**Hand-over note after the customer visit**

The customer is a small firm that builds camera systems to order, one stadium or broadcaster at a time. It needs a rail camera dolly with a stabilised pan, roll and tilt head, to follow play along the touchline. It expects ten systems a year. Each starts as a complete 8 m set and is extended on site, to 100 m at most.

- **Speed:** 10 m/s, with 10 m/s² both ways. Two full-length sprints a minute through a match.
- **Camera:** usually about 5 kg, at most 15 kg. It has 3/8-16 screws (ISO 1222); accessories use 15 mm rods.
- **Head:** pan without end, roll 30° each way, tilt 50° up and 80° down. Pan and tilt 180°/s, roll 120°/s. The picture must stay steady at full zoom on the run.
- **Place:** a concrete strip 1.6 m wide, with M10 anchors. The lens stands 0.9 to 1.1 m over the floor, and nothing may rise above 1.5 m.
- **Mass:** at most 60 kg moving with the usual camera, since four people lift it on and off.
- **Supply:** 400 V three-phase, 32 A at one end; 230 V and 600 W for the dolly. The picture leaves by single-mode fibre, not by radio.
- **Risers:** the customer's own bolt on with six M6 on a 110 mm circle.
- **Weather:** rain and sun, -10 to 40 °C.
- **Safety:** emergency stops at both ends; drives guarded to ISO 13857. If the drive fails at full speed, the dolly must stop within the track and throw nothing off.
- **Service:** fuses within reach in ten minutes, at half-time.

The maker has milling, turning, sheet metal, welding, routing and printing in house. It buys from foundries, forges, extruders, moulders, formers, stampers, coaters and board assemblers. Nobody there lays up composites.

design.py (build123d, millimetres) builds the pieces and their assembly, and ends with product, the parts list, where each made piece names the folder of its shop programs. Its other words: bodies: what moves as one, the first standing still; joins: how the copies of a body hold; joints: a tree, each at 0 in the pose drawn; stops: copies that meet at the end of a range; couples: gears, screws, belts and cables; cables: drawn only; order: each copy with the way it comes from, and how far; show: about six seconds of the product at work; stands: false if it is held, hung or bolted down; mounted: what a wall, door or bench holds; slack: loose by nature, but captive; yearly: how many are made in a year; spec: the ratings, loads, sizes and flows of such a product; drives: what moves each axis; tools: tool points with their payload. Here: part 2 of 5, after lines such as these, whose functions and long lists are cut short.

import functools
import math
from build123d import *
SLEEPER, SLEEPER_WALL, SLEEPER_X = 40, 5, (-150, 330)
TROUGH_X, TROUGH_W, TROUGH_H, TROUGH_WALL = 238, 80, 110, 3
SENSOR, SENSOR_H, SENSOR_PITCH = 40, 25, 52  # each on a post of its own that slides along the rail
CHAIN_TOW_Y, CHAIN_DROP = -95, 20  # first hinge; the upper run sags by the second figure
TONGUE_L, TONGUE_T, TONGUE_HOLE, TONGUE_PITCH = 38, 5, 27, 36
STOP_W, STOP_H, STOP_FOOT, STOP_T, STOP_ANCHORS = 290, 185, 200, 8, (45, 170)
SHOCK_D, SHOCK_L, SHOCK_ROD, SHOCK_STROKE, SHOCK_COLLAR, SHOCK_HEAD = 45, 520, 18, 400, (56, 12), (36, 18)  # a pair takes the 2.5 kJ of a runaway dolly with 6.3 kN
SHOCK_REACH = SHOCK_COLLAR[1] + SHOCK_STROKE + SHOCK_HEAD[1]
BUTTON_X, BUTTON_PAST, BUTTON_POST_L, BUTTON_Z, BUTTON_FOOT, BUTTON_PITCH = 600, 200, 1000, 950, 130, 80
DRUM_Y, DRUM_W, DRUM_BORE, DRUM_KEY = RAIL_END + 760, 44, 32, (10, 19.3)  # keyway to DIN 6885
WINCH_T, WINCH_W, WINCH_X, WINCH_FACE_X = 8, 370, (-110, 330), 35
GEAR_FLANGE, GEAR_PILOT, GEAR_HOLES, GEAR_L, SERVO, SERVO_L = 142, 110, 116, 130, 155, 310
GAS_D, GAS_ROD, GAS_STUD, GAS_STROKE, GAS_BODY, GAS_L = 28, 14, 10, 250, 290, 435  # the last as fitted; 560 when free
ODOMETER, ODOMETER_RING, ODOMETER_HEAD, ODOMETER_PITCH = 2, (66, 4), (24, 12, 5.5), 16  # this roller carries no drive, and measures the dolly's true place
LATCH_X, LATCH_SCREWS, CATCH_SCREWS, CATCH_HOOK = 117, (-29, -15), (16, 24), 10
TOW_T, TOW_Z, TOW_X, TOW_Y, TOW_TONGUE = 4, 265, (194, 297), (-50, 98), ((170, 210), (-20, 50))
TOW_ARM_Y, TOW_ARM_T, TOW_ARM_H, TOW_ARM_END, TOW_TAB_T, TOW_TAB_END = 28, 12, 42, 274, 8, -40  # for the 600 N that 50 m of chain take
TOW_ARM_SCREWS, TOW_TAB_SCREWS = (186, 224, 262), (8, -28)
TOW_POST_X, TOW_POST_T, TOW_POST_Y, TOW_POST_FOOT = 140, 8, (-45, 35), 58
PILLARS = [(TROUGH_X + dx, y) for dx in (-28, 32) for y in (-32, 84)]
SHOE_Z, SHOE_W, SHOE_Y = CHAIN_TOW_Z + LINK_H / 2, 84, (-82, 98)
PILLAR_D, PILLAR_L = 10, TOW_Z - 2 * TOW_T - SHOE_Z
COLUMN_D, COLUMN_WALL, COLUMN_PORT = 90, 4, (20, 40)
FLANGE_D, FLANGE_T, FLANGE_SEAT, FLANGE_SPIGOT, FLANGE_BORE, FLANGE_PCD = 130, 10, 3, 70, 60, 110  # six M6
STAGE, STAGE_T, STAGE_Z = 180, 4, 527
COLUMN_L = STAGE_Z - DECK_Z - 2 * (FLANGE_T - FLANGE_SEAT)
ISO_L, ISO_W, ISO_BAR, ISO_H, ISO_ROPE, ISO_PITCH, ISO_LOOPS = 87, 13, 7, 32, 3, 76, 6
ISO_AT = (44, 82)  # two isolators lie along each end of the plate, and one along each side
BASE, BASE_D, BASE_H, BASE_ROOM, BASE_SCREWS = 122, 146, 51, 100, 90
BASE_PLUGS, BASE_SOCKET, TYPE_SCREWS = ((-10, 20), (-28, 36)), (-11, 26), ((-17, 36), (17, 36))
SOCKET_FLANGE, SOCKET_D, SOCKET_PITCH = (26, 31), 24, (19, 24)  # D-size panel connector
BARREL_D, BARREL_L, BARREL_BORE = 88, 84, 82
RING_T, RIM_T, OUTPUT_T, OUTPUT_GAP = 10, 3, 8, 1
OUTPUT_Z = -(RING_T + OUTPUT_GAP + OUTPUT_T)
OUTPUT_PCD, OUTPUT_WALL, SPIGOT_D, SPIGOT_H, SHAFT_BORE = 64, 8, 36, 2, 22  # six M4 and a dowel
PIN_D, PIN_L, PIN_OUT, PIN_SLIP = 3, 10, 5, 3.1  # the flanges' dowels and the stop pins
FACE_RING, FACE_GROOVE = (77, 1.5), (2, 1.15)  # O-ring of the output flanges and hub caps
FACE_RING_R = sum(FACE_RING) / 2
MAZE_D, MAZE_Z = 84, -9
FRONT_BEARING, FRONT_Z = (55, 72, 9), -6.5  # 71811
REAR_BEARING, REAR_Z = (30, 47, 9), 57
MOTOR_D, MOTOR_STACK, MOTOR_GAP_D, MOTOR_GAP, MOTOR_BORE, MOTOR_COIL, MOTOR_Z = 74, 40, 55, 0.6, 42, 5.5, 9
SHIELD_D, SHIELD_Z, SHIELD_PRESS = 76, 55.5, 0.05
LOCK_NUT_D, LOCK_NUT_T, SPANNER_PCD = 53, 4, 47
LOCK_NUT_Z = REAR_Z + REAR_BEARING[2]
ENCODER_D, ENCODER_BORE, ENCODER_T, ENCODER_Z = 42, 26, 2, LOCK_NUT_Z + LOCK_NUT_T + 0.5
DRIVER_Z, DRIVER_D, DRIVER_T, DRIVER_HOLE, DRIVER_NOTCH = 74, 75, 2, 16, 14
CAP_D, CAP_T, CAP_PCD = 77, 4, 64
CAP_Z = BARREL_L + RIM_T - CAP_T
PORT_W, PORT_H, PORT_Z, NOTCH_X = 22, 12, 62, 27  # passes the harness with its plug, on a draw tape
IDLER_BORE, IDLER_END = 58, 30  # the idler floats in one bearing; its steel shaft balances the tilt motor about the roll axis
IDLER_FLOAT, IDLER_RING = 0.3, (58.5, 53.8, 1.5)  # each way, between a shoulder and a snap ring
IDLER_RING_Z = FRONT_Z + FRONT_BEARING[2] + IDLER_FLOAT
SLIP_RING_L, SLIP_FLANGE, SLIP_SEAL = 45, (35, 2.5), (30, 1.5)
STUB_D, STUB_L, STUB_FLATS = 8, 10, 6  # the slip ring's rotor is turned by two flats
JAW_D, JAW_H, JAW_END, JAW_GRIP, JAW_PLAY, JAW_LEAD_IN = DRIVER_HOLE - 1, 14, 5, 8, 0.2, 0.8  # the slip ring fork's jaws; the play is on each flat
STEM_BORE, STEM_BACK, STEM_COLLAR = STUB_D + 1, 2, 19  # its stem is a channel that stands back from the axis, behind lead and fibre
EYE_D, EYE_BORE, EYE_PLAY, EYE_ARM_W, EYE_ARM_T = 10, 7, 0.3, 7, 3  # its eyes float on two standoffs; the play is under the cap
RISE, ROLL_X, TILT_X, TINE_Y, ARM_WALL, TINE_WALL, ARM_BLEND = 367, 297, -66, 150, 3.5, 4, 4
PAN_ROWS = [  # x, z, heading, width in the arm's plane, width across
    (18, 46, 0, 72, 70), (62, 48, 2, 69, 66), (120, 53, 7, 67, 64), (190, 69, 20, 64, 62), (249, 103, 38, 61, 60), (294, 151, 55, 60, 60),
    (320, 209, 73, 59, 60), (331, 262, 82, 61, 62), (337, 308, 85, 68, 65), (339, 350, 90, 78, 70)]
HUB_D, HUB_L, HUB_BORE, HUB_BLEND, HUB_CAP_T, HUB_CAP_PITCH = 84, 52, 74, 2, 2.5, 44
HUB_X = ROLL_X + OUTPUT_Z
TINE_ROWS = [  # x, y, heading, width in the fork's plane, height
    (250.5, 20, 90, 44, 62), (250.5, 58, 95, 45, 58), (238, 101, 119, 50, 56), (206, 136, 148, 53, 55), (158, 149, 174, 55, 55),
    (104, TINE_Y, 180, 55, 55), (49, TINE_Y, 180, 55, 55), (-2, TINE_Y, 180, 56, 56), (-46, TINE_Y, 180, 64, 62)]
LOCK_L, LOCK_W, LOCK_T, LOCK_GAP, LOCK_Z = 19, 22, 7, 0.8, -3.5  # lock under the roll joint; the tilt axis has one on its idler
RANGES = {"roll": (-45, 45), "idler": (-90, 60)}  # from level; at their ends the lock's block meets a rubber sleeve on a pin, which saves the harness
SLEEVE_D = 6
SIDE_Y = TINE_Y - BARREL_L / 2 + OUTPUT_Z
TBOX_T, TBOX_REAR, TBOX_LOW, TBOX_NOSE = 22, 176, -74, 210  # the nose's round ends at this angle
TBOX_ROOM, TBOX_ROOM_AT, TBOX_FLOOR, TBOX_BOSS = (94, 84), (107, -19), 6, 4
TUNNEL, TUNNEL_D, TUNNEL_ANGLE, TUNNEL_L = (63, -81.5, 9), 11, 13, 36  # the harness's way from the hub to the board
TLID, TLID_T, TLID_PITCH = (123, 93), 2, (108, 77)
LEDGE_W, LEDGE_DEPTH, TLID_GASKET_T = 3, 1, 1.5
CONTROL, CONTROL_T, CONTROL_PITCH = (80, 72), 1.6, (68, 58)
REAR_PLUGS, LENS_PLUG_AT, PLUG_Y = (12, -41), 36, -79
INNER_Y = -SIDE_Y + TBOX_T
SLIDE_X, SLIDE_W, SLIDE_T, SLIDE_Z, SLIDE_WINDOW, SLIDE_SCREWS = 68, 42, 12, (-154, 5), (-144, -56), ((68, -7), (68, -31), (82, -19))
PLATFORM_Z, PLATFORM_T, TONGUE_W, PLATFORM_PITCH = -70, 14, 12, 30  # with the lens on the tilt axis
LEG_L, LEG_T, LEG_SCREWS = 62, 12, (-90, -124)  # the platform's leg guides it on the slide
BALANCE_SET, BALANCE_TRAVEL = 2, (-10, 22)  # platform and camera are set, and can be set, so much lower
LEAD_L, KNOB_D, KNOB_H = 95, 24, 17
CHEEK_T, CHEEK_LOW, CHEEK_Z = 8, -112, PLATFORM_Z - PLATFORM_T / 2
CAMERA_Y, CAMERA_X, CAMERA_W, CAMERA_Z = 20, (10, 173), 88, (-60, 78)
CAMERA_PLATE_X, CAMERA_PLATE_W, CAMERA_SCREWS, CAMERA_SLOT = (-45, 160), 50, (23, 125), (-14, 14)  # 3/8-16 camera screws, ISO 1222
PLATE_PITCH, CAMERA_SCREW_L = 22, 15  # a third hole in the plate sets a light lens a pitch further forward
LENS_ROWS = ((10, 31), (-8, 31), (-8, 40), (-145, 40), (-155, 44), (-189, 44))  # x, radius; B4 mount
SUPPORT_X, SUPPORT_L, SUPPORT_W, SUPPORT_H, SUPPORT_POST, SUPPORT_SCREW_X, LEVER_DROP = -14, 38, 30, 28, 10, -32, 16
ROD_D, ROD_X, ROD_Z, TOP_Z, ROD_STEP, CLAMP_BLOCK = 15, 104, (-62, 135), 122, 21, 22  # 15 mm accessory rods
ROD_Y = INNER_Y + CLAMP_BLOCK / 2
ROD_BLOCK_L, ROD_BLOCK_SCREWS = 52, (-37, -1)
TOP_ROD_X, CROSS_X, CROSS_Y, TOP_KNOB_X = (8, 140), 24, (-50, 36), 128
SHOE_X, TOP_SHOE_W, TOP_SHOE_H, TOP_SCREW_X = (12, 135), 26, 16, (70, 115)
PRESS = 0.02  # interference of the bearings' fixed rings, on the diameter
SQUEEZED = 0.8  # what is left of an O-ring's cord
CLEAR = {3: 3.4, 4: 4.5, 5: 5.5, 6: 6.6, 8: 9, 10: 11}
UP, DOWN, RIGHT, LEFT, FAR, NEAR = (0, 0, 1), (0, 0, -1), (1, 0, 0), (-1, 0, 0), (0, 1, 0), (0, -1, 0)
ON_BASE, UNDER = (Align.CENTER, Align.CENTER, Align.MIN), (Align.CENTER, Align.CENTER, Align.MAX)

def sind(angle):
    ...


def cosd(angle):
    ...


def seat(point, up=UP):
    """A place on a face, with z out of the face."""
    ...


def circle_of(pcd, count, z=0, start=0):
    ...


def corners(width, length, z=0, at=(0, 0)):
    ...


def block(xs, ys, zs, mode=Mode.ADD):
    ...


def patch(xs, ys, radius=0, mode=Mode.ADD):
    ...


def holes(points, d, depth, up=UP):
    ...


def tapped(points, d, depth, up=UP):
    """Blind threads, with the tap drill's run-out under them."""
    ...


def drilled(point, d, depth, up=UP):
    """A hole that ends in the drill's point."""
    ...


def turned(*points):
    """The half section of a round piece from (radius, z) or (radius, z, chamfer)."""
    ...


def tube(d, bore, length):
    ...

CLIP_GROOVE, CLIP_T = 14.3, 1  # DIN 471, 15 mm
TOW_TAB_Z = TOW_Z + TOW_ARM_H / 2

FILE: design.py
def make_tow_arm():
    """A web on edge with a tab for the post; the tow plate is screwed under z = 0."""
    with BuildPart() as arm:
        with BuildSketch():
            patch((TOW_POST_X, TOW_ARM_END), (TOW_ARM_Y - TOW_ARM_T / 2, TOW_ARM_Y + TOW_ARM_T / 2))
            patch((TOW_POST_X, TOW_POST_X + TOW_TAB_T), (TOW_TAB_END, TOW_ARM_Y))
            fillet(vertices().sort_by_distance((TOW_POST_X + TOW_TAB_T, TOW_ARM_Y - TOW_ARM_T / 2, 0))[0], 6.5)
            fillet(vertices().group_by(Axis.X)[-1], 3)
        extrude(amount=TOW_ARM_H)
        tapped([(x, TOW_ARM_Y, 0) for x in TOW_ARM_SCREWS], 6, 14, DOWN)
        holes([(TOW_POST_X, y, TOW_TAB_Z - TOW_Z) for y in TOW_TAB_SCREWS], CLEAR[8], TOW_TAB_T, LEFT)
    return arm.part


def make_tow_plate():
    with BuildPart() as plate:
        with BuildSketch():
            patch(TOW_X, TOW_Y, 6)
            patch(*TOW_TONGUE, 6)
        extrude(amount=TOW_T)
        holes([(x, y, TOW_T) for x, y in PILLARS], CLEAR[5], TOW_T)
        holes([(x, TOW_ARM_Y, TOW_T) for x in TOW_ARM_SCREWS], CLEAR[6], TOW_T)
    return plate.part


def make_tow_pillar():
    with BuildPart() as pillar:
        revolve(turned((0, 0), (PILLAR_D / 2, 0, 0.5), (PILLAR_D / 2, PILLAR_L, 0.5), (0, PILLAR_L)), Axis.Z)
        tapped([(0, 0, PILLAR_L)], 5, 12)
        tapped([(0, 0, 0)], 5, 12, DOWN)
    return pillar.part


CHAIN_TOWS = [(TROUGH_X + s * TONGUE_PITCH / 2, CHAIN_TOW_Y + TONGUE_HOLE) for s in (-1, 1)]


def make_chain_shoe():
    with BuildPart() as shoe:
        with BuildSketch():
            patch((TROUGH_X - SHOE_W / 2, TROUGH_X + SHOE_W / 2), SHOE_Y, 6)
            patch((TROUGH_X - 16, TROUGH_X + 16), (-10, 70), 12, Mode.SUBTRACT)
        extrude(amount=TOW_T)
        holes([(x, y, TOW_T) for x, y in (*PILLARS, *CHAIN_TOWS)], CLEAR[5], TOW_T)
    return shoe.part


def make_column_tube():
    with BuildPart() as column:
        add(tube(COLUMN_D, COLUMN_D - 2 * COLUMN_WALL, COLUMN_L))
        holes([(-COLUMN_D / 2, 0, COLUMN_PORT[1])], COLUMN_PORT[0], 2 * COLUMN_WALL, LEFT)
    return column.part


def make_column_flange():
    """z = 0 is the bolted face."""
    socket = COLUMN_D / 2 + 0.15
    with BuildPart() as flange:
        revolve(turned((FLANGE_BORE / 2, -2, 0.5), (FLANGE_SPIGOT / 2, -2, 0.5), (FLANGE_SPIGOT / 2, 0), (FLANGE_D / 2, 0, 0.5), (FLANGE_D / 2, FLANGE_T, 0.5),
                       (socket, FLANGE_T, 0.5), (socket, FLANGE_T - FLANGE_SEAT), (FLANGE_BORE / 2, FLANGE_T - FLANGE_SEAT, 0.5)), Axis.Z)
        holes(circle_of(FLANGE_PCD, 6, FLANGE_T), CLEAR[6], FLANGE_T)
    return flange.part


ISOLATORS = [*[Pos(x, y) for x, y, _ in corners(2 * ISO_AT[0], 2 * ISO_AT[1])], *[Pos(s * ISO_AT[1], 0) * Rot(0, 0, 90) for s in (-1, 1)]]
ISO_HOLES = [tuple((place * Pos(s * ISO_PITCH / 2, 0)).position)[:2] for place in ISOLATORS for s in (-1, 1)]


def stage_plate(middle, spots, d):
    with BuildPart() as plate:
        with BuildSketch():
            RectangleRounded(STAGE, STAGE, 5)
            Circle(middle / 2, mode=Mode.SUBTRACT)
        extrude(amount=STAGE_T)
        holes([(x, y, STAGE_T) for x, y in ISO_HOLES], CLEAR[5], STAGE_T)
        holes(spots, d, STAGE_T)
    return plate.part


def make_lower_stage_plate():
    return stage_plate(FLANGE_SPIGOT + 0.4, circle_of(FLANGE_PCD, 6, STAGE_T), CLEAR[6])


def make_upper_stage_plate():
    """The head's socket sits in its middle."""
    return stage_plate(12.3, corners(BASE_SCREWS, BASE_SCREWS, STAGE_T), CLEAR[5])


SOCKET_SCREWS = [(s * SOCKET_PITCH[0] / 2, -s * SOCKET_PITCH[1] / 2) for s in (-1, 1)]
PAN_CLOCK = 120  # the pan shaft's dowel and screws are turned so far on the base


def make_base_block():
    with BuildPart() as base:
        with BuildSketch():
            Circle(BASE_D / 2)
            Rectangle(BASE, BASE, mode=Mode.INTERSECT)
        extrude(amount=BASE_H)
        holes([(0, 0, 0)], BASE_ROOM, BASE_H - OUTPUT_WALL, DOWN)
        holes([(0, 0, BASE_H)], SPIGOT_D, SPIGOT_H + SLIP_FLANGE[1] + SQUEEZED * SLIP_SEAL[1])  # an O-ring seals the shaft's bore and presses the slip ring's flange down
        holes([(0, 0, BASE_H)], SHAFT_BORE + 2, OUTPUT_WALL)
        holes(circle_of(OUTPUT_PCD, 6, BASE_H, 30), CLEAR[4], OUTPUT_WALL)
        holes(circle_of(OUTPUT_PCD, 1, BASE_H, PAN_CLOCK + 180), PIN_SLIP, OUTPUT_WALL)
        tapped(corners(BASE_SCREWS, BASE_SCREWS), 5, 12, DOWN)
        holes([(-BASE / 2, y, z) for y, z in BASE_PLUGS], 8, 10, LEFT)
        holes([(-BASE / 2, y, z) for y, z in BASE_PLUGS], 6.8, 26, LEFT)
        holes([(BASE_SOCKET[0], -BASE / 2, BASE_SOCKET[1])], SOCKET_D, 20, NEAR)
        tapped([(BASE_SOCKET[0] + x, -BASE / 2, BASE_SOCKET[1] + z) for x, z in SOCKET_SCREWS], 3, 6, NEAR)
        tapped([(BASE / 2, y, z) for y, z in TYPE_SCREWS], 3, 7, RIGHT)
    return base.part


# ================================================================ joint cartridge
FRONT_SHOULDER = FRONT_BEARING[1] / 2 - 1
STOP_PAST = math.degrees(sum(math.asin(size / (BARREL_D + 2 * LOCK_GAP)) for size in (LOCK_W, SLEEVE_D)))  # from the lock's middle to the pin that it touches


def stop_pins(joint):
    """Where the pins stand on the housing's ring."""
    low, high = RANGES[joint]
    return [Rot(0, 0, angle) * seat((BARREL_D / 2, 0, LOCK_Z), RIGHT) for angle in (low - STOP_PAST, high + STOP_PAST)]


def housing_blank(joint, *bore):
    """The outside, the cap's and the front bearing's seats and the holes for lock and stops, round a bore that is given from the cap downward."""
    r, body, top = BARREL_D / 2, BARREL_BORE / 2 - 0.05, BARREL_L + RIM_T
    bearing, back = (FRONT_BEARING[1] - PRESS) / 2, FRONT_Z + FRONT_BEARING[2]
    with BuildPart() as housing:
        revolve(turned((MAZE_D / 2, -RING_T, 0.3), (r, -RING_T, 0.5), (r, 0), (body, 0), (body, top, 0.5), (CAP_D / 2, top, 0.5), *bore,
                       (FRONT_SHOULDER, back), (bearing, back), (bearing, FRONT_Z, 0.3), (MAZE_D / 2, FRONT_Z)), Axis.Z)
        drilled((r, 0, LOCK_Z), 2.2, 3, RIGHT)
        for pin in stop_pins(joint):
            holes([pin.position], PIN_D, PIN_L - PIN_OUT + 1, (pin.position.X, pin.position.Y, 0))
    return housing.part


def make_motor_housing():
    """It is bonded into its barrel in a jig, which clocks the port by the lock's hole."""
    stator = MOTOR_D / 2 + 0.025
    with BuildPart() as housing:
        add(housing_blank("roll", (CAP_D / 2, DRIVER_Z), (SHIELD_D / 2, DRIVER_Z - 2), (SHIELD_D / 2, SHIELD_Z), (stator, SHIELD_Z, 0.3), (stator, MOTOR_Z), (FRONT_SHOULDER, MOTOR_Z)))
        with BuildSketch(Plane.YZ):
            with Locations((0, PORT_Z)):
                SlotOverall(PORT_W, PORT_H)
        extrude(amount=BARREL_D, mode=Mode.SUBTRACT)
    return housing.part


def make_idler_housing():
    relief = IDLER_RING_Z + 3
    with BuildPart() as housing:
        add(housing_blank("idler", (CAP_D / 2, CAP_Z), (IDLER_BORE / 2, CAP_Z), (IDLER_BORE / 2, relief), (FRONT_SHOULDER, relief)))
        tapped(circle_of(CAP_PCD, 4, CAP_Z, 45), 3, 6)
    return housing.part


def face_groove(z):
    """For an O-ring, upward from the face at z."""
    wide, deep = FACE_GROOVE
    add(Pos(0, 0, z) * tube(2 * FACE_RING_R + wide, 2 * FACE_RING_R - wide, deep), mode=Mode.SUBTRACT)


SHAFT_END = ENCODER_Z + ENCODER_T
ROTOR_Z = MOTOR_Z - 2


def shaft_blank(*stem):
    """The output flange, on a stem that is given from the seal's face upward and back to the spigot."""
    face = OUTPUT_Z + OUTPUT_T
    with BuildPart() as shaft:
        revolve(turned((SPIGOT_D / 2 - 0.02, OUTPUT_Z - SPIGOT_H, 0.5), (SPIGOT_D / 2 - 0.02, OUTPUT_Z), (BARREL_D / 2, OUTPUT_Z, 0.5),
                       (BARREL_D / 2, face, 0.5), (MAZE_D / 2 - 0.5, face), (MAZE_D / 2 - 0.5, MAZE_Z), *stem), Axis.Z)
        face_groove(OUTPUT_Z)
        holes(circle_of(OUTPUT_PCD, 6, MAZE_Z, 30), 4, MAZE_Z - OUTPUT_Z)
        tapped([(BARREL_D / 2, 0, OUTPUT_Z + OUTPUT_T / 2)], 4, 8, RIGHT)  # for a pin spanner, or the lock
    return shaft.part


def make_joint_shaft():
    """The encoder's ring is held by retaining compound on a seat of its own, turned with those of the bearings."""
    bore, front, rear, rotor, ring = SHAFT_BORE / 2, (FRONT_BEARING[0] + PRESS) / 2, REAR_BEARING[0] / 2, MOTOR_BORE / 2 - 0.015, ENCODER_BORE / 2 - 0.015
    with BuildPart() as shaft:
        add(shaft_blank((front + 2, MAZE_Z), (front + 2, FRONT_Z), (front, FRONT_Z), (front, ROTOR_Z - 4, 0.5), (rotor + 3, ROTOR_Z - 4), (rotor + 3, ROTOR_Z), (rotor, ROTOR_Z),
                        (rotor, ROTOR_Z + MOTOR_STACK + 4, 0.5), (rear, ROTOR_Z + MOTOR_STACK + 4), (rear, ENCODER_Z, 0.7), (ring, ENCODER_Z), (ring, SHAFT_END, 0.3),
                        (bore, SHAFT_END, 0.5), (bore, OUTPUT_Z - SPIGOT_H, 0.5)))
        holes([(-OUTPUT_PCD / 2, 0, MAZE_Z)], PIN_D, MAZE_Z - OUTPUT_Z)
    return shaft.part


def make_idler_shaft():
    """It slides in its bearing, which takes up the widths of fork and cradle."""
    journal, shoulder, groove, past = FRONT_BEARING[0] / 2 - 0.01, FRONT_Z - IDLER_FLOAT, IDLER_RING[1] / 2, IDLER_RING_Z + IDLER_RING[2] + 0.1
    return shaft_blank((journal + 2, MAZE_Z), (journal + 2, shoulder), (journal, shoulder), (journal, IDLER_RING_Z), (groove, IDLER_RING_Z), (groove, past), (journal, past),
                       (journal, IDLER_END, 1), (0, IDLER_END), (0, OUTPUT_Z - SPIGOT_H))


def make_end_shield():
    """Pressed in with 2 kN before the housing meets its shaft; the bearings' preload keeps it on its shoulder, and its threads take a puller."""
    r, bearing = (SHIELD_D + SHIELD_PRESS) / 2, (REAR_BEARING[1] - PRESS) / 2
    with BuildPart() as shield:
        revolve(turned((bearing - 1.5, SHIELD_Z), (r, SHIELD_Z, 0.3), (r, LOCK_NUT_Z, 0.3), (bearing, LOCK_NUT_Z, 0.3), (bearing, REAR_Z), (bearing - 1.5, REAR_Z)), Axis.Z)
        with BuildSketch(Plane.XY.offset(SHIELD_Z)):
            patch((NOTCH_X, SHIELD_D), (-PORT_W / 2, PORT_W / 2), 4)  # way for the harness and the motor's leads
        extrude(amount=LOCK_NUT_Z - SHIELD_Z, mode=Mode.SUBTRACT)
        tapped(circle_of(CAP_PCD, 4, LOCK_NUT_Z, 45), 3, 7)
    return shield.part


def make_lock_nut():
    """M30 x 1; it bears on the inner ring only and preloads both bearings. The spanner's holes lie outside the encoder's ring, which it pushes off when undone."""
    bore = REAR_BEARING[0] / 2
    with BuildPart() as nut:
        revolve(turned((bore, 0), (bore + 2, 0), (bore + 2, 0.5), (LOCK_NUT_D / 2, 0.5, 0.3), (LOCK_NUT_D / 2, LOCK_NUT_T, 0.3), (bore, LOCK_NUT_T)), Axis.Z)
        holes(circle_of(SPANNER_PCD, 2, LOCK_NUT_T), 3.2, LOCK_NUT_T)
    return nut.part


def make_rim_ring():
    with BuildPart() as ring:
        revolve(turned((BARREL_BORE / 2, 0), (BARREL_D / 2, 0), (BARREL_D / 2, RIM_T, 0.8), (BARREL_BORE / 2, RIM_T)), Axis.Z)
    return ring.part


CAP_RING, CAP_SINK = (74, 1.5), 6.8
CAP_ROOT_D = CAP_D - 2 * SQUEEZED * CAP_RING[1]


def make_joint_cap():
    """Its M3 screws pass through M4 threads, by which it is jacked out of its O-ring."""
    r, root, mid = CAP_D / 2 - 0.1, CAP_ROOT_D / 2, CAP_T / 2
    with BuildPart() as cap:
        revolve(turned((0, 0), (r, 0, 0.3), (r, mid - 1), (root, mid - 1), (root, mid + 1), (r, mid + 1), (r, CAP_T), (0, CAP_T)), Axis.Z)
        with Locations(*circle_of(CAP_PCD, 4, CAP_T, 45)):
            CounterSinkHole(4 / 2, CAP_SINK / 2, counter_sink_angle=90)
    return cap.part


def make_driver_board():
    with BuildPart() as board:
        with BuildSketch():
            Circle(DRIVER_D / 2)
            Circle(DRIVER_HOLE / 2, mode=Mode.SUBTRACT)
            patch((NOTCH_X, DRIVER_D), (-DRIVER_NOTCH / 2, DRIVER_NOTCH / 2), 2, Mode.SUBTRACT)
        extrude(amount=DRIVER_T)
        holes(circle_of(CAP_PCD, 4, DRIVER_T, 45), 3.2, DRIVER_T)
    return board.part


SLIP_Z = OUTPUT_Z - SPIGOT_H - SQUEEZED * SLIP_SEAL[1]
STUB_END = SLIP_Z + SLIP_RING_L + STUB_L

def make_slip_ring_fork():
    """It turns the slip ring's rotor with the pan arm. Keyed by two standoffs and shut in between board and cap, it floats, so the rotor takes no side load."""
    tip, foot, top = STUB_END - JAW_GRIP, DRIVER_Z + DRIVER_T, CAP_Z - EYE_PLAY
    gap, eyes = STUB_FLATS + 2 * JAW_PLAY, [(x, y) for x, y, _ in circle_of(CAP_PCD, 4, 0, 45) if y < 0]
    with BuildPart() as fork:
        revolve(turned((0, tip), (JAW_D / 2, tip, 0.5), (JAW_D / 2, foot), (STEM_COLLAR / 2, foot), (STEM_COLLAR / 2, top), (0, top)), Axis.Z)
        with BuildSketch(Plane.XY.offset(top)):  # the arms pass over the bridge and beside the motor's socket
            for x, y in eyes:
                SlotCenterPoint((x / 2, (y - STEM_COLLAR / 2) / 2), (x, y), EYE_ARM_W)
        extrude(amount=-EYE_ARM_T)
        with BuildSketch(Plane.XY.offset(foot)):
            with Locations(*eyes):
                Circle(EYE_D / 2)
        extrude(amount=top - foot)
        holes([(x, y, top) for x, y in eyes], EYE_BORE, top - foot)
        chamfer([e for e in edges().filter_by(GeomType.CIRCLE).filter_by_position(Axis.Z, foot - 0.1, foot + 0.1) if math.isclose(e.radius, EYE_BORE / 2)], 0.5)
        with BuildSketch(Plane.XY.offset(tip + JAW_H)):  # way for lead and fibre
            Circle(STEM_BORE / 2)
            patch((-STEM_COLLAR, STEM_COLLAR), (-STEM_BACK, STEM_COLLAR))
            fillet(vertices().sort_by_distance((0, 0, 0))[:2], 1)
        extrude(amount=top - tip, mode=Mode.SUBTRACT)
        with BuildSketch(Plane.XY.offset(tip)):  # the jaws are open to one side, so no plug has to pass them
            Circle(STEM_BORE / 2)
            patch((-gap / 2, gap / 2), (0, JAW_D))
            Rectangle(gap, 2 * JAW_D, mode=Mode.INTERSECT)
            patch((-JAW_D, JAW_D), (JAW_END, JAW_D))
        extrude(amount=JAW_H, mode=Mode.SUBTRACT)
        chamfer(edges().filter_by(Axis.Y), JAW_LEAD_IN)
    return fork.part


# ================================================================ arms
PAN_BARRELS = [Location(), Pos(ROLL_X, 0, RISE) * Rot(0, 90, 0)]
TILT_BARRELS = [Pos(TILT_X, s * (TINE_Y - BARREL_L / 2), 0) * Rot(-90 * s, 0, 0) for s in (-1, 1)]
HUB = Pos(HUB_X - HUB_L, 0, 0) * Rot(0, 90, 0)


def limb(plane, rows, wall):
    """A tube through elliptical sections along a path in the plane, or the room inside it."""
    with BuildPart() as body:
        for u, v, heading, wide, across in rows:
            way = plane.x_dir * cosd(heading) + plane.y_dir * sind(heading)
            with BuildSketch(Plane(plane.from_local_coords((u, v)), x_dir=plane.z_dir.cross(way), z_dir=way)):
                Ellipse(wide / 2 - wall, across / 2 - wall + 0.01)
        loft()
    return body.part


@functools.cache
def pan_limb(wall):
    return limb(Plane.XZ, PAN_ROWS, wall)


@functools.cache
def tines(wall):
    return [limb(Plane.XY, [(x, s * y, s * heading, wide, high) for x, y, heading, wide, high in TINE_ROWS], wall) for s in (-1, 1)]


def blended(limbs, barrels):
    """Limbs and barrels (place, diameter, length, blend) as one body, with a fillet round each mouth."""
    with BuildPart() as body:
        for place, d, length, _ in barrels:
            with Locations(place * Rot(0, 0, 180)):
                Cylinder(d / 2, length, align=ON_BASE)
        add(limbs)
        for place, _, _, blend in barrels:
            barrel = faces().filter_by(GeomType.CYLINDER).sort_by_distance(place.position)[0]
            fillet([e for e in barrel.edges() if e.geom_type == GeomType.BSPLINE], blend)
    return body.part


@functools.cache
def pan_arm_body():
    return blended([pan_limb(0)], [(place, BARREL_D, BARREL_L, ARM_BLEND) for place in PAN_BARRELS])


@functools.cache
def fork_body():
    return blended(tines(0), [*[(place, BARREL_D, BARREL_L, ARM_BLEND) for place in TILT_BARRELS], (HUB, HUB_D, HUB_L, HUB_BLEND)])


def make_pan_arm():
    with BuildPart() as arm:
        add(pan_arm_body())
        add(pan_limb(ARM_WALL), mode=Mode.SUBTRACT)
        with Locations(*PAN_BARRELS):
            Cylinder(BARREL_BORE / 2, BARREL_L, align=ON_BASE, mode=Mode.SUBTRACT)
    return arm.part


def make_fork():
    with BuildPart() as fork:
        add(fork_body())
        add(tines(TINE_WALL), mode=Mode.SUBTRACT)
        with Locations(*TILT_BARRELS):
            Cylinder(BARREL_BORE / 2, BARREL_L, align=ON_BASE, mode=Mode.SUBTRACT)
        holes([(HUB_X - HUB_L, 0, 0)], HUB_BORE, HUB_L - OUTPUT_WALL, LEFT)
        holes([(HUB_X, 0, 0)], SPIGOT_D, OUTPUT_WALL, RIGHT)
        holes([(HUB_X, y, z) for z, y, _ in circle_of(OUTPUT_PCD, 6, 0, 30)], CLEAR[4], OUTPUT_WALL, RIGHT)
        holes([(HUB_X, 0, OUTPUT_PCD / 2)], PIN_SLIP, OUTPUT_WALL, RIGHT)
        holes([(HUB_X, 0, s * HUB_CAP_PITCH / 2) for s in (-1, 1)], 3, OUTPUT_WALL, RIGHT)
    return fork.part


def make_hub_cap():
    """z = 0 is the face that seats."""
    with BuildPart() as cap:
        revolve(turned((0, -1.5), (HUB_BORE / 2 - 0.1, -1.5, 0.5), (HUB_BORE / 2 - 0.1, 0), (HUB_D / 2, 0), (HUB_D / 2, HUB_CAP_T, 0.8), (0, HUB_CAP_T)), Axis.Z)
        face_groove(0)
        holes([(s * HUB_CAP_PITCH / 2, 0, HUB_CAP_T) for s in (-1, 1)], CLEAR[3], HUB_CAP_T + 1.5)
    return cap.part


LOCK_SCREWS = (OUTPUT_Z + OUTPUT_T / 2, LOCK_Z)


def make_joint_lock():
    """In the cartridge's coordinates: it sits on the output flange and reaches over the housing's ring."""
    r = BARREL_D / 2
    with BuildPart() as lock:
        with BuildSketch(Plane.XY.offset(OUTPUT_Z)):
            patch((r - 3, r + LOCK_T), (-LOCK_W / 2, LOCK_W / 2), 1)
            Circle(r, mode=Mode.SUBTRACT)
        extrude(amount=LOCK_L)
        holes([(0, 0, OUTPUT_Z + LOCK_L)], BARREL_D + 2 * LOCK_GAP, LOCK_L - OUTPUT_T)
        holes([(r + LOCK_T, 0, LOCK_SCREWS[0])], CLEAR[4], LOCK_T + 1, RIGHT)
        holes([(r + LOCK_T, 0, LOCK_SCREWS[1])], 4, LOCK_T + 1, RIGHT)
    return lock.part


# ================================================================ cradle
NOSE_OUT = Vector(cosd(TBOX_NOSE), 0, sind(TBOX_NOSE))
NOSE_ALONG = Vector(-sind(TBOX_NOSE), 0, cosd(TBOX_NOSE))
LENS_PLUG = NOSE_OUT * (BARREL_D / 2) + NOSE_ALONG * LENS_PLUG_AT + Vector(0, PLUG_Y + 3, 0)
FLOOR_Y = INNER_Y - TBOX_FLOOR
OUTPUT_HOLES = [(x, z) for x, z, _ in circle_of(OUTPUT_PCD, 6, 0, 30)]
TLID_SCREWS = [(x, z) for x, z, _ in corners(*TLID_PITCH, at=TBOX_ROOM_AT)]
CONTROL_SCREWS = [(x, z) for x, z, _ in corners(*CONTROL_PITCH, at=TBOX_ROOM_AT)]
ROD_BLOCK_HOLES = [(ROD_X + 17, z) for z in ROD_BLOCK_SCREWS]
TUNNEL_OUT = Vector(cosd(TUNNEL_ANGLE), -sind(TUNNEL_ANGLE), 0)
LEDGE = [size + 2 * LEDGE_W for size in TBOX_ROOM]


def make_tilt_box():
    r = BARREL_D / 2
    nose = NOSE_OUT * r
    chin = nose + NOSE_ALONG * ((TBOX_LOW - nose.Z) / NOSE_ALONG.Z)
    with BuildPart() as box:
        with BuildSketch(Plane.XZ.offset(SIDE_Y)):
            Polygon((0, r), (nose.X, nose.Z), (chin.X, TBOX_LOW), (TBOX_REAR, TBOX_LOW), (TBOX_REAR, r), align=None)
            fillet([v for v in vertices() if v.X > r or v.Y < -r], 5)
            Circle(r)
        extrude(amount=TBOX_T, dir=FAR)
        with BuildSketch(Plane.XZ.offset(SIDE_Y)):
            with Locations(TBOX_ROOM_AT):
                RectangleRounded(*TBOX_ROOM, 5)
        extrude(amount=TBOX_T - TBOX_FLOOR, dir=FAR, mode=Mode.SUBTRACT)
        with BuildSketch(Plane.XZ.offset(SIDE_Y)):
            with Locations(TBOX_ROOM_AT):
                RectangleRounded(*LEDGE, 5 + LEDGE_W)
        extrude(amount=LEDGE_DEPTH, dir=FAR, mode=Mode.SUBTRACT)
        with Locations(*[seat((x, FLOOR_Y, z), NEAR) for x, z in CONTROL_SCREWS]):
            Cylinder(3.5, TBOX_BOSS, align=ON_BASE)
        holes([(0, INNER_Y, 0)], HUB_BORE, TBOX_T - OUTPUT_WALL, FAR)
        holes([TUNNEL], TUNNEL_D, TUNNEL_L, TUNNEL_OUT)
        holes([(0, -SIDE_Y, 0)], SPIGOT_D, OUTPUT_WALL, NEAR)
        holes([(x, -SIDE_Y, z) for x, z in OUTPUT_HOLES], CLEAR[4], OUTPUT_WALL, NEAR)
        holes([(-OUTPUT_PCD / 2, -SIDE_Y, 0)], PIN_SLIP, OUTPUT_WALL, NEAR)
        holes([(s * HUB_CAP_PITCH / 2, -SIDE_Y, 0) for s in (-1, 1)], 3, OUTPUT_WALL, NEAR)
        tapped([(x, -SIDE_Y, z) for x, z in TLID_SCREWS], 4, 8, NEAR)
        tapped([(x, FLOOR_Y - TBOX_BOSS, z) for x, z in CONTROL_SCREWS], 3, 6, NEAR)
        holes([(x, INNER_Y, z) for x, z in (*SLIDE_SCREWS, *ROD_BLOCK_HOLES)], CLEAR[5], TBOX_FLOOR, FAR)
        holes([(TBOX_REAR, PLUG_Y, z) for z in REAR_PLUGS], 8, 10, RIGHT)
        holes([(TBOX_REAR, PLUG_Y, z) for z in REAR_PLUGS], 6.8, 24, RIGHT)
        holes([LENS_PLUG], 8, 10, NOSE_OUT)
        drilled(LENS_PLUG, 6.8, 50, NOSE_OUT)
    return box.part


def make_tilt_lid():
    with BuildPart() as lid:
        with BuildSketch():
            RectangleRounded(*TLID, 7)
        extrude(amount=TLID_T)
        holes(corners(*TLID_PITCH, TLID_T), CLEAR[4], TLID_T)
    return lid.part


def make_tilt_gasket():
    with BuildPart() as gasket:
        with BuildSketch():
            RectangleRounded(*LEDGE, 5 + LEDGE_W)
            RectangleRounded(*TBOX_ROOM, 5, mode=Mode.SUBTRACT)
        extrude(amount=TLID_GASKET_T)
    return gasket.part


def make_control_board():
    with BuildPart() as board:
        with BuildSketch():
            RectangleRounded(*CONTROL, 3)
        extrude(amount=CONTROL_T)
        holes(corners(*CONTROL_PITCH, CONTROL_T), 3.2, CONTROL_T)
    return board.part


SLIDE_Y = INNER_Y + SLIDE_T
LEAD_Y = INNER_Y + SLIDE_T / 2
PLATFORM_HOLES = [SLIDE_X + s * PLATFORM_PITCH / 2 for s in (-1, 1)]
PLATE_HOLES = [(SLIDE_X + k * PLATE_PITCH / 2, CAMERA_Y) for k in (-1, 1, 3)]


def balance_slots(*screws):
    """Slots in which the platform's screws at these heights go through their travel."""
    top, low = max(screws) - BALANCE_TRAVEL[0], min(screws) - BALANCE_TRAVEL[1]
    with BuildSketch(mode=Mode.PRIVATE) as slots:
        with Locations(*[(x, (top + low) / 2) for x in PLATFORM_HOLES]):
            SlotCenterToCenter(top - low, CLEAR[5], rotation=90)
    return slots.sketch


def make_balance_slide():
    with BuildPart() as slide:
        with BuildSketch(Plane.XZ.offset(-INNER_Y)):
            patch((SLIDE_X - SLIDE_W / 2, SLIDE_X + SLIDE_W / 2), SLIDE_Z, 3)
            patch((SLIDE_X - TONGUE_W / 2 - 0.05, SLIDE_X + TONGUE_W / 2 + 0.05), SLIDE_WINDOW, 2.5, Mode.SUBTRACT)
            with Locations((SLIDE_X, SLIDE_WINDOW[0] + 2.5)):
                SlotCenterToCenter(TONGUE_W - 1, 5, mode=Mode.SUBTRACT)  # a flat seat for the lead screw's nut
            add(balance_slots(*LEG_SCREWS), mode=Mode.SUBTRACT)
        extrude(amount=SLIDE_T, dir=FAR)
        holes([(x, SLIDE_Y, z) for x, z in SLIDE_SCREWS], 5, SLIDE_T, FAR)
        holes([(SLIDE_X, LEAD_Y, SLIDE_Z[0])], 6.2, SLIDE_WINDOW[0] - SLIDE_Z[0], DOWN)
    return slide.part


SIDE_SLOT = 20


def make_platform():
    under, knee, foot, end = PLATFORM_Z - PLATFORM_T, SLIDE_Y + LEG_T, PLATFORM_Z - LEG_L, SIDE_Y - CHEEK_T
    with BuildPart() as platform:
        with BuildSketch(Plane.YZ.offset(SLIDE_X)):
            Polygon((SLIDE_Y, PLATFORM_Z), (SLIDE_Y, foot), (knee, foot), (knee, under), (end, under), (end, PLATFORM_Z), align=None)
            fillet(vertices().sort_by_distance((knee, under, 0))[0], 6.5)
        extrude(amount=SLIDE_W / 2, both=True)
        block((SLIDE_X - TONGUE_W / 2, SLIDE_X + TONGUE_W / 2), (INNER_Y + 0.5, SLIDE_Y), (under, PLATFORM_Z))
        with BuildSketch(Plane.XY.offset(PLATFORM_Z)):
            with Locations(*PLATE_HOLES[:2]):
                SlotCenterToCenter(SIDE_SLOT, CLEAR[6], rotation=90)  # the camera is balanced sideways here
        extrude(amount=PLATFORM_T, dir=DOWN, mode=Mode.SUBTRACT)
        holes([(SLIDE_X, LEAD_Y, PLATFORM_Z)], 6, PLATFORM_T)
        holes([(x, SLIDE_Y, z) for x in PLATFORM_HOLES for z in LEG_SCREWS], 5, 2 * LEG_T, NEAR)
        tapped([(x, end, CHEEK_Z) for x in PLATFORM_HOLES], 5, 14, FAR)
    return platform.part


def make_balance_knob():
    """z = 0 bears on the slide."""
    with BuildPart() as knob:
        revolve(turned((0, 0), (6, 0, 0.5), (6, 6), (KNOB_D / 2, 6, 2), (KNOB_D / 2, KNOB_H, 3), (0, KNOB_H)), Axis.Z)
        tapped([(0, 0, 0)], 6, 10, DOWN)
    return knob.part


def make_idler_cheek():
    r, left, right = BARREL_D / 2, SLIDE_X - SLIDE_W / 2 - 2, SLIDE_X + SLIDE_W / 2 + 2
    with BuildPart() as cheek:
        with BuildSketch(Plane.XZ.offset(-SIDE_Y)):
            Polygon((r * cosd(225), r * sind(225)), (left, CHEEK_LOW), (right, CHEEK_LOW), (right, -r * 0.7), (r * cosd(45), r * sind(45)), align=None)
            fillet([v for v in vertices() if v.X > r], 6)
            Circle(r)
            add(balance_slots(CHEEK_Z), mode=Mode.SUBTRACT)
        extrude(amount=CHEEK_T, dir=NEAR)
        holes([(0, SIDE_Y, 0)], SPIGOT_D, SPIGOT_H + 0.5, FAR)
        holes([(x, SIDE_Y, z) for x, z in OUTPUT_HOLES], CLEAR[4], CHEEK_T, FAR)
    return cheek.part


CAMERA_PLATE_T = CAMERA_Z[0] - PLATFORM_Z


def make_camera_plate():
    with BuildPart() as plate:
        with BuildSketch(Plane.XY.offset(PLATFORM_Z)):
            patch(CAMERA_PLATE_X, (CAMERA_Y - CAMERA_PLATE_W / 2, CAMERA_Y + CAMERA_PLATE_W / 2), 6)
            with Locations(*[(x + sum(CAMERA_SLOT) / 2, CAMERA_Y) for x in CAMERA_SCREWS]):
                SlotCenterToCenter(CAMERA_SLOT[1] - CAMERA_SLOT[0], 10, mode=Mode.SUBTRACT)  # the camera is balanced fore and aft here
        extrude(amount=CAMERA_PLATE_T)
        holes([(x, y, CAMERA_Z[0]) for x, y in PLATE_HOLES], 6, CAMERA_PLATE_T)
        holes([(SUPPORT_X, CAMERA_Y, CAMERA_Z[0])], SUPPORT_POST + 0.5, CAMERA_PLATE_T)
        holes([(SUPPORT_SCREW_X, CAMERA_Y + s * 8, CAMERA_Z[0]) for s in (-1, 1)], CLEAR[4], CAMERA_PLATE_T)
    return plate.part


def make_lens_support():
    front, rear = SUPPORT_X + 12 - SUPPORT_L, SUPPORT_X + 12
    with BuildPart() as support:
        with BuildSketch(Plane.XZ.offset(-CAMERA_Y)):
            Polygon((front, PLATFORM_Z), (front, PLATFORM_Z - 12), (SUPPORT_X - 9, PLATFORM_Z - SUPPORT_H), (rear, PLATFORM_Z - SUPPORT_H), (rear, PLATFORM_Z), align=None)
        extrude(amount=SUPPORT_W / 2, both=True)
        holes([(SUPPORT_X, CAMERA_Y, PLATFORM_Z)], SUPPORT_POST + 0.1, SUPPORT_H)
        tapped([(SUPPORT_SCREW_X, CAMERA_Y + s * 8, PLATFORM_Z) for s in (-1, 1)], 4, 8)
        holes([(SUPPORT_X, CAMERA_Y - SUPPORT_W / 2, PLATFORM_Z - LEVER_DROP)], 5, SUPPORT_W / 2, NEAR)
    return support.part


LENS_POST_L = -LENS_ROWS[2][1] - PLATFORM_Z + SUPPORT_H


def make_lens_post():
    return tube(SUPPORT_POST, 0, LENS_POST_L)


def make_upright_rod():
    return tube(ROD_D, 0, ROD_Z[1] - ROD_Z[0])


def make_top_rod():
    return tube(ROD_D, 0, TOP_ROD_X[1] - TOP_ROD_X[0])


def make_cross_rod():
    return tube(ROD_D, 0, CROSS_Y[1] - CROSS_Y[0])


ROD_BORE, HALF_BLOCK = ROD_D + 0.1, CLAMP_BLOCK / 2
TOP_ROD_Y, CROSS_Z = ROD_Y + ROD_STEP, TOP_Z - ROD_STEP
ROD_BLOCK_Z = sum(ROD_BLOCK_SCREWS) / 2


def make_rod_block():
    top = ROD_BLOCK_Z + ROD_BLOCK_L / 2
    with BuildPart() as holder:
        with BuildSketch(Plane.XY.offset(top)):
            patch((ROD_X - HALF_BLOCK, ROD_X + 25), (INNER_Y, INNER_Y + CLAMP_BLOCK), 3)
        extrude(amount=ROD_BLOCK_L, dir=DOWN)
        holes([(ROD_X, ROD_Y, top)], ROD_BORE, ROD_BLOCK_L)
        tapped([(x, INNER_Y, z) for x, z in ROD_BLOCK_HOLES], 5, 12, NEAR)
        holes([(ROD_X + 25, ROD_Y, ROD_BLOCK_Z)], 5, 25, RIGHT)
    return holder.part


def make_corner_clamp():
    """Joins the upright rod to the top rod."""
    with BuildPart() as clamp:
        with BuildSketch(Plane.XY.offset(TOP_Z)):
            patch((ROD_X - HALF_BLOCK - 2, ROD_X + HALF_BLOCK + 2), (ROD_Y - HALF_BLOCK - 3, TOP_ROD_Y))
            patch((ROD_X - HALF_BLOCK - 2, TOP_KNOB_X + 9), (TOP_ROD_Y - HALF_BLOCK, TOP_ROD_Y + HALF_BLOCK))
            fillet(vertices(), 4.5)
        extrude(amount=HALF_BLOCK + 2, both=True)
        holes([(ROD_X, ROD_Y, TOP_Z + CLAMP_BLOCK)], ROD_BORE, 2 * CLAMP_BLOCK)
        holes([(TOP_KNOB_X + 9, TOP_ROD_Y, TOP_Z)], ROD_BORE, 3 * CLAMP_BLOCK, RIGHT)
        holes([(TOP_KNOB_X, TOP_ROD_Y, TOP_Z + HALF_BLOCK + 2)], 5, HALF_BLOCK + 2)
        holes([(ROD_X, ROD_Y - HALF_BLOCK - 3, TOP_Z)], 5, HALF_BLOCK + 3, NEAR)
    return clamp.part


def make_cross_clamp():
    """Joins the top rod to the cross rod under it."""
    with BuildPart() as clamp:
        with BuildSketch(Plane.XZ.offset(-TOP_ROD_Y)):
            patch((CROSS_X - HALF_BLOCK - 2, CROSS_X + HALF_BLOCK + 2), (CROSS_Z - HALF_BLOCK, TOP_Z + HALF_BLOCK + 2), 6)
        extrude(amount=HALF_BLOCK, both=True)
        holes([(CROSS_X, TOP_ROD_Y - HALF_BLOCK, CROSS_Z)], ROD_BORE, CLAMP_BLOCK, NEAR)
        holes([(CROSS_X + HALF_BLOCK + 2, TOP_ROD_Y, TOP_Z)], ROD_BORE, CLAMP_BLOCK + 4, RIGHT)
        holes([(CROSS_X, TOP_ROD_Y, TOP_Z + HALF_BLOCK + 2)], 5, HALF_BLOCK + 2)
        holes([(CROSS_X - HALF_BLOCK - 2, TOP_ROD_Y, CROSS_Z)], 5, HALF_BLOCK + 2, LEFT)
    return clamp.part


def make_top_shoe():
    low, lug = CAMERA_Z[1], CROSS_Z + HALF_BLOCK + 2
    with BuildPart() as shoe:
        with BuildSketch(Plane.XZ.offset(-CAMERA_Y)):
            Polygon((SHOE_X[0], low), (SHOE_X[1], low), (SHOE_X[1], low + TOP_SHOE_H), (2 * CROSS_X - SHOE_X[0], low + TOP_SHOE_H), (2 * CROSS_X - SHOE_X[0], lug), (SHOE_X[0], lug), align=None)
            fillet([v for v in vertices() if v.Y > low + 1], 6)
        extrude(amount=TOP_SHOE_W / 2, both=True)
        holes([(CROSS_X, CAMERA_Y - TOP_SHOE_W / 2, CROSS_Z)], ROD_BORE, TOP_SHOE_W, NEAR)
        holes([(CROSS_X, CAMERA_Y, lug)], 5, lug - CROSS_Z)
        holes([(x, CAMERA_Y, low + TOP_SHOE_H) for x in TOP_SCREW_X], CLEAR[6], TOP_SHOE_H)
    return shoe.part


# ================================================================ bought parts
def socket_screw(d, length, head, key, deep):
    """The head's outline runs from the shank outward and up; the origin is where it bears."""
    with BuildPart() as screw:
        revolve(turned((0, -length), (d / 2, -length, 0.1 * d), *head, (0, head[-1][1])), Axis.Z)
        with BuildSketch(Plane.XY.offset(head[-1][1])):
            RegularPolygon(key / 2, 6, major_radius=False)
        extrude(amount=-deep, mode=Mode.SUBTRACT)
    return screw.part


@functools.cache
def cap_screw(d, length):  # ISO 4762
    head, key = {3: (5.5, 2.5), 4: (7, 3), 5: (8.5, 4), 6: (10, 5), 8: (13, 6), 10: (16, 8)}[d]
    return socket_screw(d, length, [(d / 2, 0), (head / 2, 0), (head / 2, d, 0.1 * d)], key, 0.55 * d)


@functools.cache
def button_screw(d, length):  # ISO 7380
    head, key = {3: (5.7, 2), 4: (7.6, 2.5), 5: (9.5, 3), 6: (10.5, 4)}[d]
    return socket_screw(d, length, [(d / 2, 0), (head / 2, 0), (head / 2, 0.08 * d), (0.45 * head, 0.22 * d), (0.34 * head, 0.42 * d), (0.21 * head, 0.55 * d)], key, 0.35 * d)


@functools.cache
def sunk_screw(d, length):  # ISO 10642
    return socket_screw(d, length, [(d / 2, -0.62 * d), (1.12 * d, 0)], {3: 2, 4: 2.5}[d], 0.4 * d)


@functools.cache
def set_screw(d, length):  # ISO 4026
    return socket_screw(d, length, [(d / 2, 0)], d / 2, 0.4 * d)


@functools.cache
def thumb_screw(d, length, head=22):
    with BuildPart() as screw:
        revolve(turned((0, -length), (d / 2, -length, 0.5), (d / 2, 0), (d, 0), (d, 3), (head / 2, 3, 1), (head / 2, 11, 2.5), (0, 11)), Axis.Z)
        holes(circle_of(head + 4, 6, 11), 7, 8)
    return screw.part


@functools.cache
def hex_nut(d, flats, high, collar=0):  # ISO 4032, or ISO 7040 with its collar
    with BuildPart() as nut:
        with BuildSketch():
            RegularPolygon(flats / 2, 6, major_radius=False)
        extrude(amount=high)
        if collar:
            Cylinder(0.47 * flats, high + collar, align=ON_BASE)
        holes([(0, 0, high + collar)], d, high + collar)
    return nut.part


@functools.cache
def standoff(length):
    with BuildPart() as post:
        with BuildSketch():
            RegularPolygon(2.75, 6, major_radius=False)
        extrude(amount=length)
        Cylinder(1.5, 6, align=UNDER)
        holes([(0, 0, length)], 3, 5)
    return post.part


@functools.cache
def bearing_rings(bore, outside, wide):
    """Inner ring, and outer ring with the balls and seals."""
    split = bore / 2 + 0.32 * (outside - bore) / 2
    rim = outside / 2 - 0.25 * (outside - bore) / 2
    with BuildPart() as inner:
        revolve(turned((bore / 2, 0, 0.3), (split, 0), (split, wide), (bore / 2, wide, 0.3)), Axis.Z)
    with BuildPart() as outer:
        revolve(turned((split + 0.05, 0.3), (rim, 0.3), (rim, 0), (outside / 2, 0, 0.3), (outside / 2, wide, 0.3), (rim, wide), (rim, wide - 0.3), (split + 0.05, wide - 0.3)), Axis.Z)
    return inner.part, outer.part


def threaded_rod(d, length):
    with BuildPart() as rod:
        Cylinder(d / 2, length, align=UNDER)
    return rod.part


def make_circlip():
    with BuildPart() as clip:
        with BuildSketch():
            with Locations((0, 0.4)):
                Circle(CLIP_GROOVE / 2 + 1.8)
            patch((-5, 5), (-10.4, -6), 1.2)
            Circle(CLIP_GROOVE / 2, mode=Mode.SUBTRACT)
            patch((-1.6, 1.6), (-12, 0), mode=Mode.SUBTRACT)
            with Locations((-3.3, -8.6), (3.3, -8.6)):
                Circle(0.85, mode=Mode.SUBTRACT)
        extrude(amount=CLIP_T)
    return clip.part


def make_idler_ring():
    with BuildPart() as ring:
        add(tube(*IDLER_RING))
        block((0, IDLER_RING[0]), (-2, 2), (0, IDLER_RING[2]), Mode.SUBTRACT)
    return ring.part


def o_ring(bore, cord, stretch=0):
    with BuildPart() as ring:
        Torus((bore + stretch + cord) / 2, cord / 2)
    return ring.part


FUSE_L = 24


def fuse_holder():
    """z = 0 is the panel's face; the fuse comes out with the cap."""
    with BuildPart() as holder:
        revolve(turned((0, -FUSE_L), (5, -FUSE_L, 1), (5, -8), (6, -8), (6, 0), (7.5, 0), (7.5, 3), (6, 3), (6, 13, 1), (0, 13)), Axis.Z)
    return holder.part


def slab(length, width, thick):
    with BuildPart() as piece:
        Box(length, width, thick, align=ON_BASE)
    return piece.part


def make_face_seal():
    """Bonded to the shaft's flange; the housing bends its lip back by 0.5."""
    r, high = FRONT_BEARING[1] / 2 + 1, FRONT_Z - MAZE_Z + 0.5
    with BuildPart() as seal:
        revolve(turned((r, 0), (r + 4, 0), (r + 4, 0.9), (r + 1.5, 0.9), (r + 4.2, high - 0.5), (r + 3.8, high), (r, 1.1)), Axis.Z)
    return seal.part


def make_motor_stator():
    with BuildPart() as stator:
        add(tube(MOTOR_D, MOTOR_GAP_D, MOTOR_STACK))
        with PolarLocations(MOTOR_GAP_D / 2, 18):
            Box(2.4, 1.2, MOTOR_STACK, align=ON_BASE, mode=Mode.SUBTRACT)  # slot mouths
    return stator.part


def make_motor_windings():
    inner, outer = MOTOR_GAP_D / 2 + 1.3, MOTOR_D / 2 - 2.8
    with BuildPart() as windings:
        for z, s in ((0, -1), (MOTOR_STACK, 1)):
            revolve(turned((inner, z), (outer, z), (outer, z + s * MOTOR_COIL, 1.5), (inner, z + s * MOTOR_COIL, 1.5)), Axis.Z)
    return windings.part


def make_motor_rotor():
    outer = MOTOR_GAP_D - 2 * MOTOR_GAP
    with BuildPart() as rotor:
        add(tube(outer, MOTOR_BORE, MOTOR_STACK + 4))
        with PolarLocations(outer / 2, 20):
            Box(5, 0.5, MOTOR_STACK + 4, align=ON_BASE, mode=Mode.SUBTRACT)  # between the magnets
    return rotor.part


READER_X, READER = -18.5, (8, 16, 1.2)


def make_encoder_reader():
    with BuildPart() as reader:
        Box(*READER, align=UNDER)
    return reader.part


LUG_T, LUG_L = 1, 24


def make_earth_lug():
    with BuildPart() as lug:
        with BuildSketch():
            Circle(6)
            patch((-3, 3), (-LUG_L, 0))
            Circle(3.2, mode=Mode.SUBTRACT)
        extrude(amount=LUG_T)
        with Locations(seat((0, -LUG_L, 3), FAR)):
            Cylinder(2.8, 10, align=ON_BASE)
    return lug.part


def make_slip_ring_body():
    """z = 0 is the flange's face toward the shaft's end."""
    with BuildPart() as body:
        revolve(turned((0, -12), (SHAFT_BORE / 2 - 0.05, -12), (SHAFT_BORE / 2 - 0.05, -SLIP_FLANGE[1]), (SLIP_FLANGE[0] / 2, -SLIP_FLANGE[1]), (SLIP_FLANGE[0] / 2, 0),
                       (SHAFT_BORE / 2 - 0.05, 0), (SHAFT_BORE / 2 - 0.05, SLIP_RING_L, 1), (STUB_D / 2 + 0.05, SLIP_RING_L), (STUB_D / 2 + 0.05, SLIP_RING_L - 3),
                       (7.05, SLIP_RING_L - 3), (7.05, 0), (0, 0)), Axis.Z)
    return body.part


def make_slip_ring_rotor():
    with BuildPart() as rotor:
        revolve(turned((0, 0.05), (7, 0.05), (7, SLIP_RING_L - 3.05), (STUB_D / 2, SLIP_RING_L - 3.05), (STUB_D / 2, SLIP_RING_L + STUB_L, 0.3), (0, SLIP_RING_L + STUB_L)), Axis.Z)
        for s in (-1, 1):
            block((s * STUB_FLATS / 2, s * STUB_D), (-STUB_D, STUB_D), (SLIP_RING_L, SLIP_RING_L + STUB_L), Mode.SUBTRACT)
    return rotor.part


def make_gearmotor():
    """z = 0 is the flange's face; the shaft points to +z."""
    with BuildPart() as motor:
        with BuildSketch():
            RectangleRounded(GEAR_FLANGE, GEAR_FLANGE, 12)
        extrude(amount=-22)
        Cylinder(GEAR_FLANGE / 2 - 2, GEAR_L, align=UNDER)
        Cylinder(GEAR_PILOT / 2, 8, align=ON_BASE)
        with BuildSketch(Plane.XY.offset(-GEAR_L)):
            Rectangle(SERVO, SERVO)
            chamfer(vertices(), 18)
        extrude(amount=-SERVO_L + 70)
        with Locations((0, 0, -GEAR_L)):
            Cylinder(SERVO / 2 - 12, SERVO_L, align=UNDER)  # brake and encoder
        for x, d in ((-25, 36), (30, 26)):
            with Locations(seat((x, SERVO / 2, -GEAR_L - SERVO_L + 110), FAR)):
                Cylinder(d / 2, 35, align=ON_BASE)  # power and feedback sockets
        holes(corners(GEAR_HOLES, GEAR_HOLES), 10, 22)
        holes([(0, 0, 8)], 45.1, 60)
    return motor.part


DRUM_SEAT = WINCH_FACE_X + WINCH_T - DRUM_W / 2


def make_gearmotor_shaft():
    end = DRUM_SEAT + DRUM_W - 1
    with BuildPart() as shaft:
        revolve(turned((0, -52), (22.5, -52), (22.5, DRUM_SEAT), (DRUM_BORE / 2 - 0.005, DRUM_SEAT), (DRUM_BORE / 2 - 0.005, end, 1), (0, end)), Axis.Z)
        block((0, DRUM_KEY[1] - 0.3), (0.01 - DRUM_KEY[0] / 2, DRUM_KEY[0] / 2 - 0.01), (DRUM_SEAT + 3, end - 4))
        holes([(0, 0, end)], 10, 24)
    return shaft.part


def make_post_cap():
    inside = SLEEPER - 2 * SLEEPER_WALL
    with BuildPart() as cap:
        with BuildSketch():
            RectangleRounded(SLEEPER, SLEEPER, 1.5 * SLEEPER_WALL)
        extrude(amount=4)
        with BuildSketch():
            RectangleRounded(inside, inside, 0.5 * SLEEPER_WALL)
        extrude(amount=-6)
    return cap.part


def make_stop_button_box():
    with BuildPart() as station:
        with BuildSketch():
            RectangleRounded(68, 68, 6)
        extrude(amount=54)
        with BuildSketch():
            SlotCenterToCenter(BUTTON_PITCH, 12)
        extrude(amount=4)
        with Locations(seat((0, 34, 30), FAR)):
            Cylinder(10, 18, align=ON_BASE)  # cable gland
        holes([(s * BUTTON_PITCH / 2, 0, 4) for s in (-1, 1)], CLEAR[5], 4)
    return station.part


def make_stop_button():
    with BuildPart() as button:
        revolve(turned((0, 0), (14, 0), (14, 18), (20, 18), (20, 30, 4), (0, 30)), Axis.Z)
    return button.part


def make_junction_box():
    with BuildPart() as box:
        with BuildSketch():
            RectangleRounded(120, 80, 6)
        extrude(amount=57)
        with Locations(seat((60, 0, 28), RIGHT)):
            Cylinder(18, 30, align=ON_BASE)  # socket for the cable to the cabinet
        block((-52, 18), (-46, -40), (20, 40))  # entry strip that seals and grips the track's cables
    return box.part


@functools.cache
def dowel(d, length):  # ISO 2338
    with BuildPart() as pin:
        revolve(turned((0, 0), (d / 2, 0, 0.1 * d), (d / 2, length, 0.1 * d), (0, length)), Axis.Z)
    return pin.part


def make_shock_absorber():
    """z = 0 is the collar's face on the end stop, and the rod stands out along +z."""
    with BuildPart() as body:
        revolve(turned((0, -SHOCK_L), (SHOCK_D / 2, -SHOCK_L, 2), (SHOCK_D / 2, 0), (SHOCK_COLLAR[0] / 2, 0), (SHOCK_COLLAR[0] / 2, SHOCK_COLLAR[1], 1),
                       (SHOCK_ROD / 2 + 0.05, SHOCK_COLLAR[1]), (SHOCK_ROD / 2 + 0.05, -60), (0, -60)), Axis.Z)
    return body.part

def make_shock_absorber_rod():
    """At rest; its stroke lies beyond the dolly's travel."""
    neck = SHOCK_REACH - SHOCK_HEAD[1]
    with BuildPart() as rod:
        revolve(turned((0, -60), (SHOCK_ROD / 2, -60), (SHOCK_ROD / 2, neck), (SHOCK_HEAD[0] / 2, neck, 1), (SHOCK_HEAD[0] / 2, SHOCK_REACH, 2), (0, SHOCK_REACH)), Axis.Z)
    return rod.part


def make_ring_nut():
    with BuildPart() as nut:
        revolve(turned((SHOCK_D / 2, 0), (29, 0, 1), (29, 10, 1), (SHOCK_D / 2, 10)), Axis.Z)
        with PolarLocations(29, 4, 45):
            Box(5, 6, 10, align=ON_BASE, mode=Mode.SUBTRACT)
    return nut.part


def make_gas_spring():
    """z = 0 is the tube's shoulder on the end stop."""
    with BuildPart() as spring:
        revolve(turned((0, -STOP_T), (GAS_STUD / 2, -STOP_T, 1), (GAS_STUD / 2, 0), (GAS_D / 2, 0, 2), (GAS_D / 2, GAS_BODY, 2), (GAS_ROD / 2 + 0.05, GAS_BODY),
                       (GAS_ROD / 2 + 0.05, GAS_BODY - GAS_STROKE / 2), (0, GAS_BODY - GAS_STROKE / 2)), Axis.Z)
    return spring.part


def make_gas_spring_rod():
    """At half stroke."""
    inside = GAS_BODY - GAS_STROKE / 2
    with BuildPart() as rod:
        revolve(turned((0, inside), (GAS_ROD / 2, inside), (GAS_ROD / 2, GAS_L), (GAS_STUD / 2, GAS_L), (GAS_STUD / 2, GAS_L + 15, 1), (0, GAS_L + 15)), Axis.Z)
    return rod.part


def make_odometer_reader():
    """z = 0 lies under the carrier."""
    with BuildPart() as reader:
        Box(*ODOMETER_HEAD, align=UNDER)
        holes([(s * ODOMETER_PITCH / 2, 0, 0) for s in (-1, 1)], 3, ODOMETER_HEAD[2])
    return reader.part


def make_toggle_latch():
    with BuildPart() as latch:
        block((-6, 6), (LATCH_SCREWS[0] - 5, -6), (0, 3))
        with BuildSketch(Plane.YZ):
            Polygon((-6, 3), (-6, 10), (-24, 9), (-34, 7.5), (-39, 10), (-39, 9), (-34, 6), (-20, 3), align=None)
            fillet(vertices().sort_by_distance((-6, 10, 0))[0], 3)
        extrude(amount=5.5, both=True)
        with BuildSketch(Plane.XY.offset(4)):
            patch((-8.5, 8.5), (-15, CATCH_HOOK + 2), 4)
            patch((-6.5, 6.5), (-13, CATCH_HOOK), 2, Mode.SUBTRACT)
        extrude(amount=2)
        holes([(0, y, 0) for y in LATCH_SCREWS], 3, 3, DOWN)
    return latch.part


def make_catch_plate():
    with BuildPart() as catch:
        block((-6, 6), (CATCH_HOOK - 3, CATCH_SCREWS[1] + 5), (0, 3))
        block((-4, 4), (CATCH_HOOK - 3, CATCH_HOOK), (3, 9))
        fillet(edges().filter_by(Axis.X).group_by(Axis.Z)[-1], 1.2)
        holes([(0, y, 0) for y in CATCH_SCREWS], 3, 3, DOWN)
    return catch.part


def make_end_sensor():
    with BuildPart() as sensor:
        Box(SENSOR, SENSOR, SENSOR_H, align=ON_BASE)
        chamfer(edges().group_by(Axis.Z)[-1], 2)
        with BuildSketch():
            SlotCenterToCenter(SENSOR_PITCH, 12)
        extrude(amount=4)
        holes([(s * SENSOR_PITCH / 2, 0, 4) for s in (-1, 1)], CLEAR[5], 4)
    return sensor.part
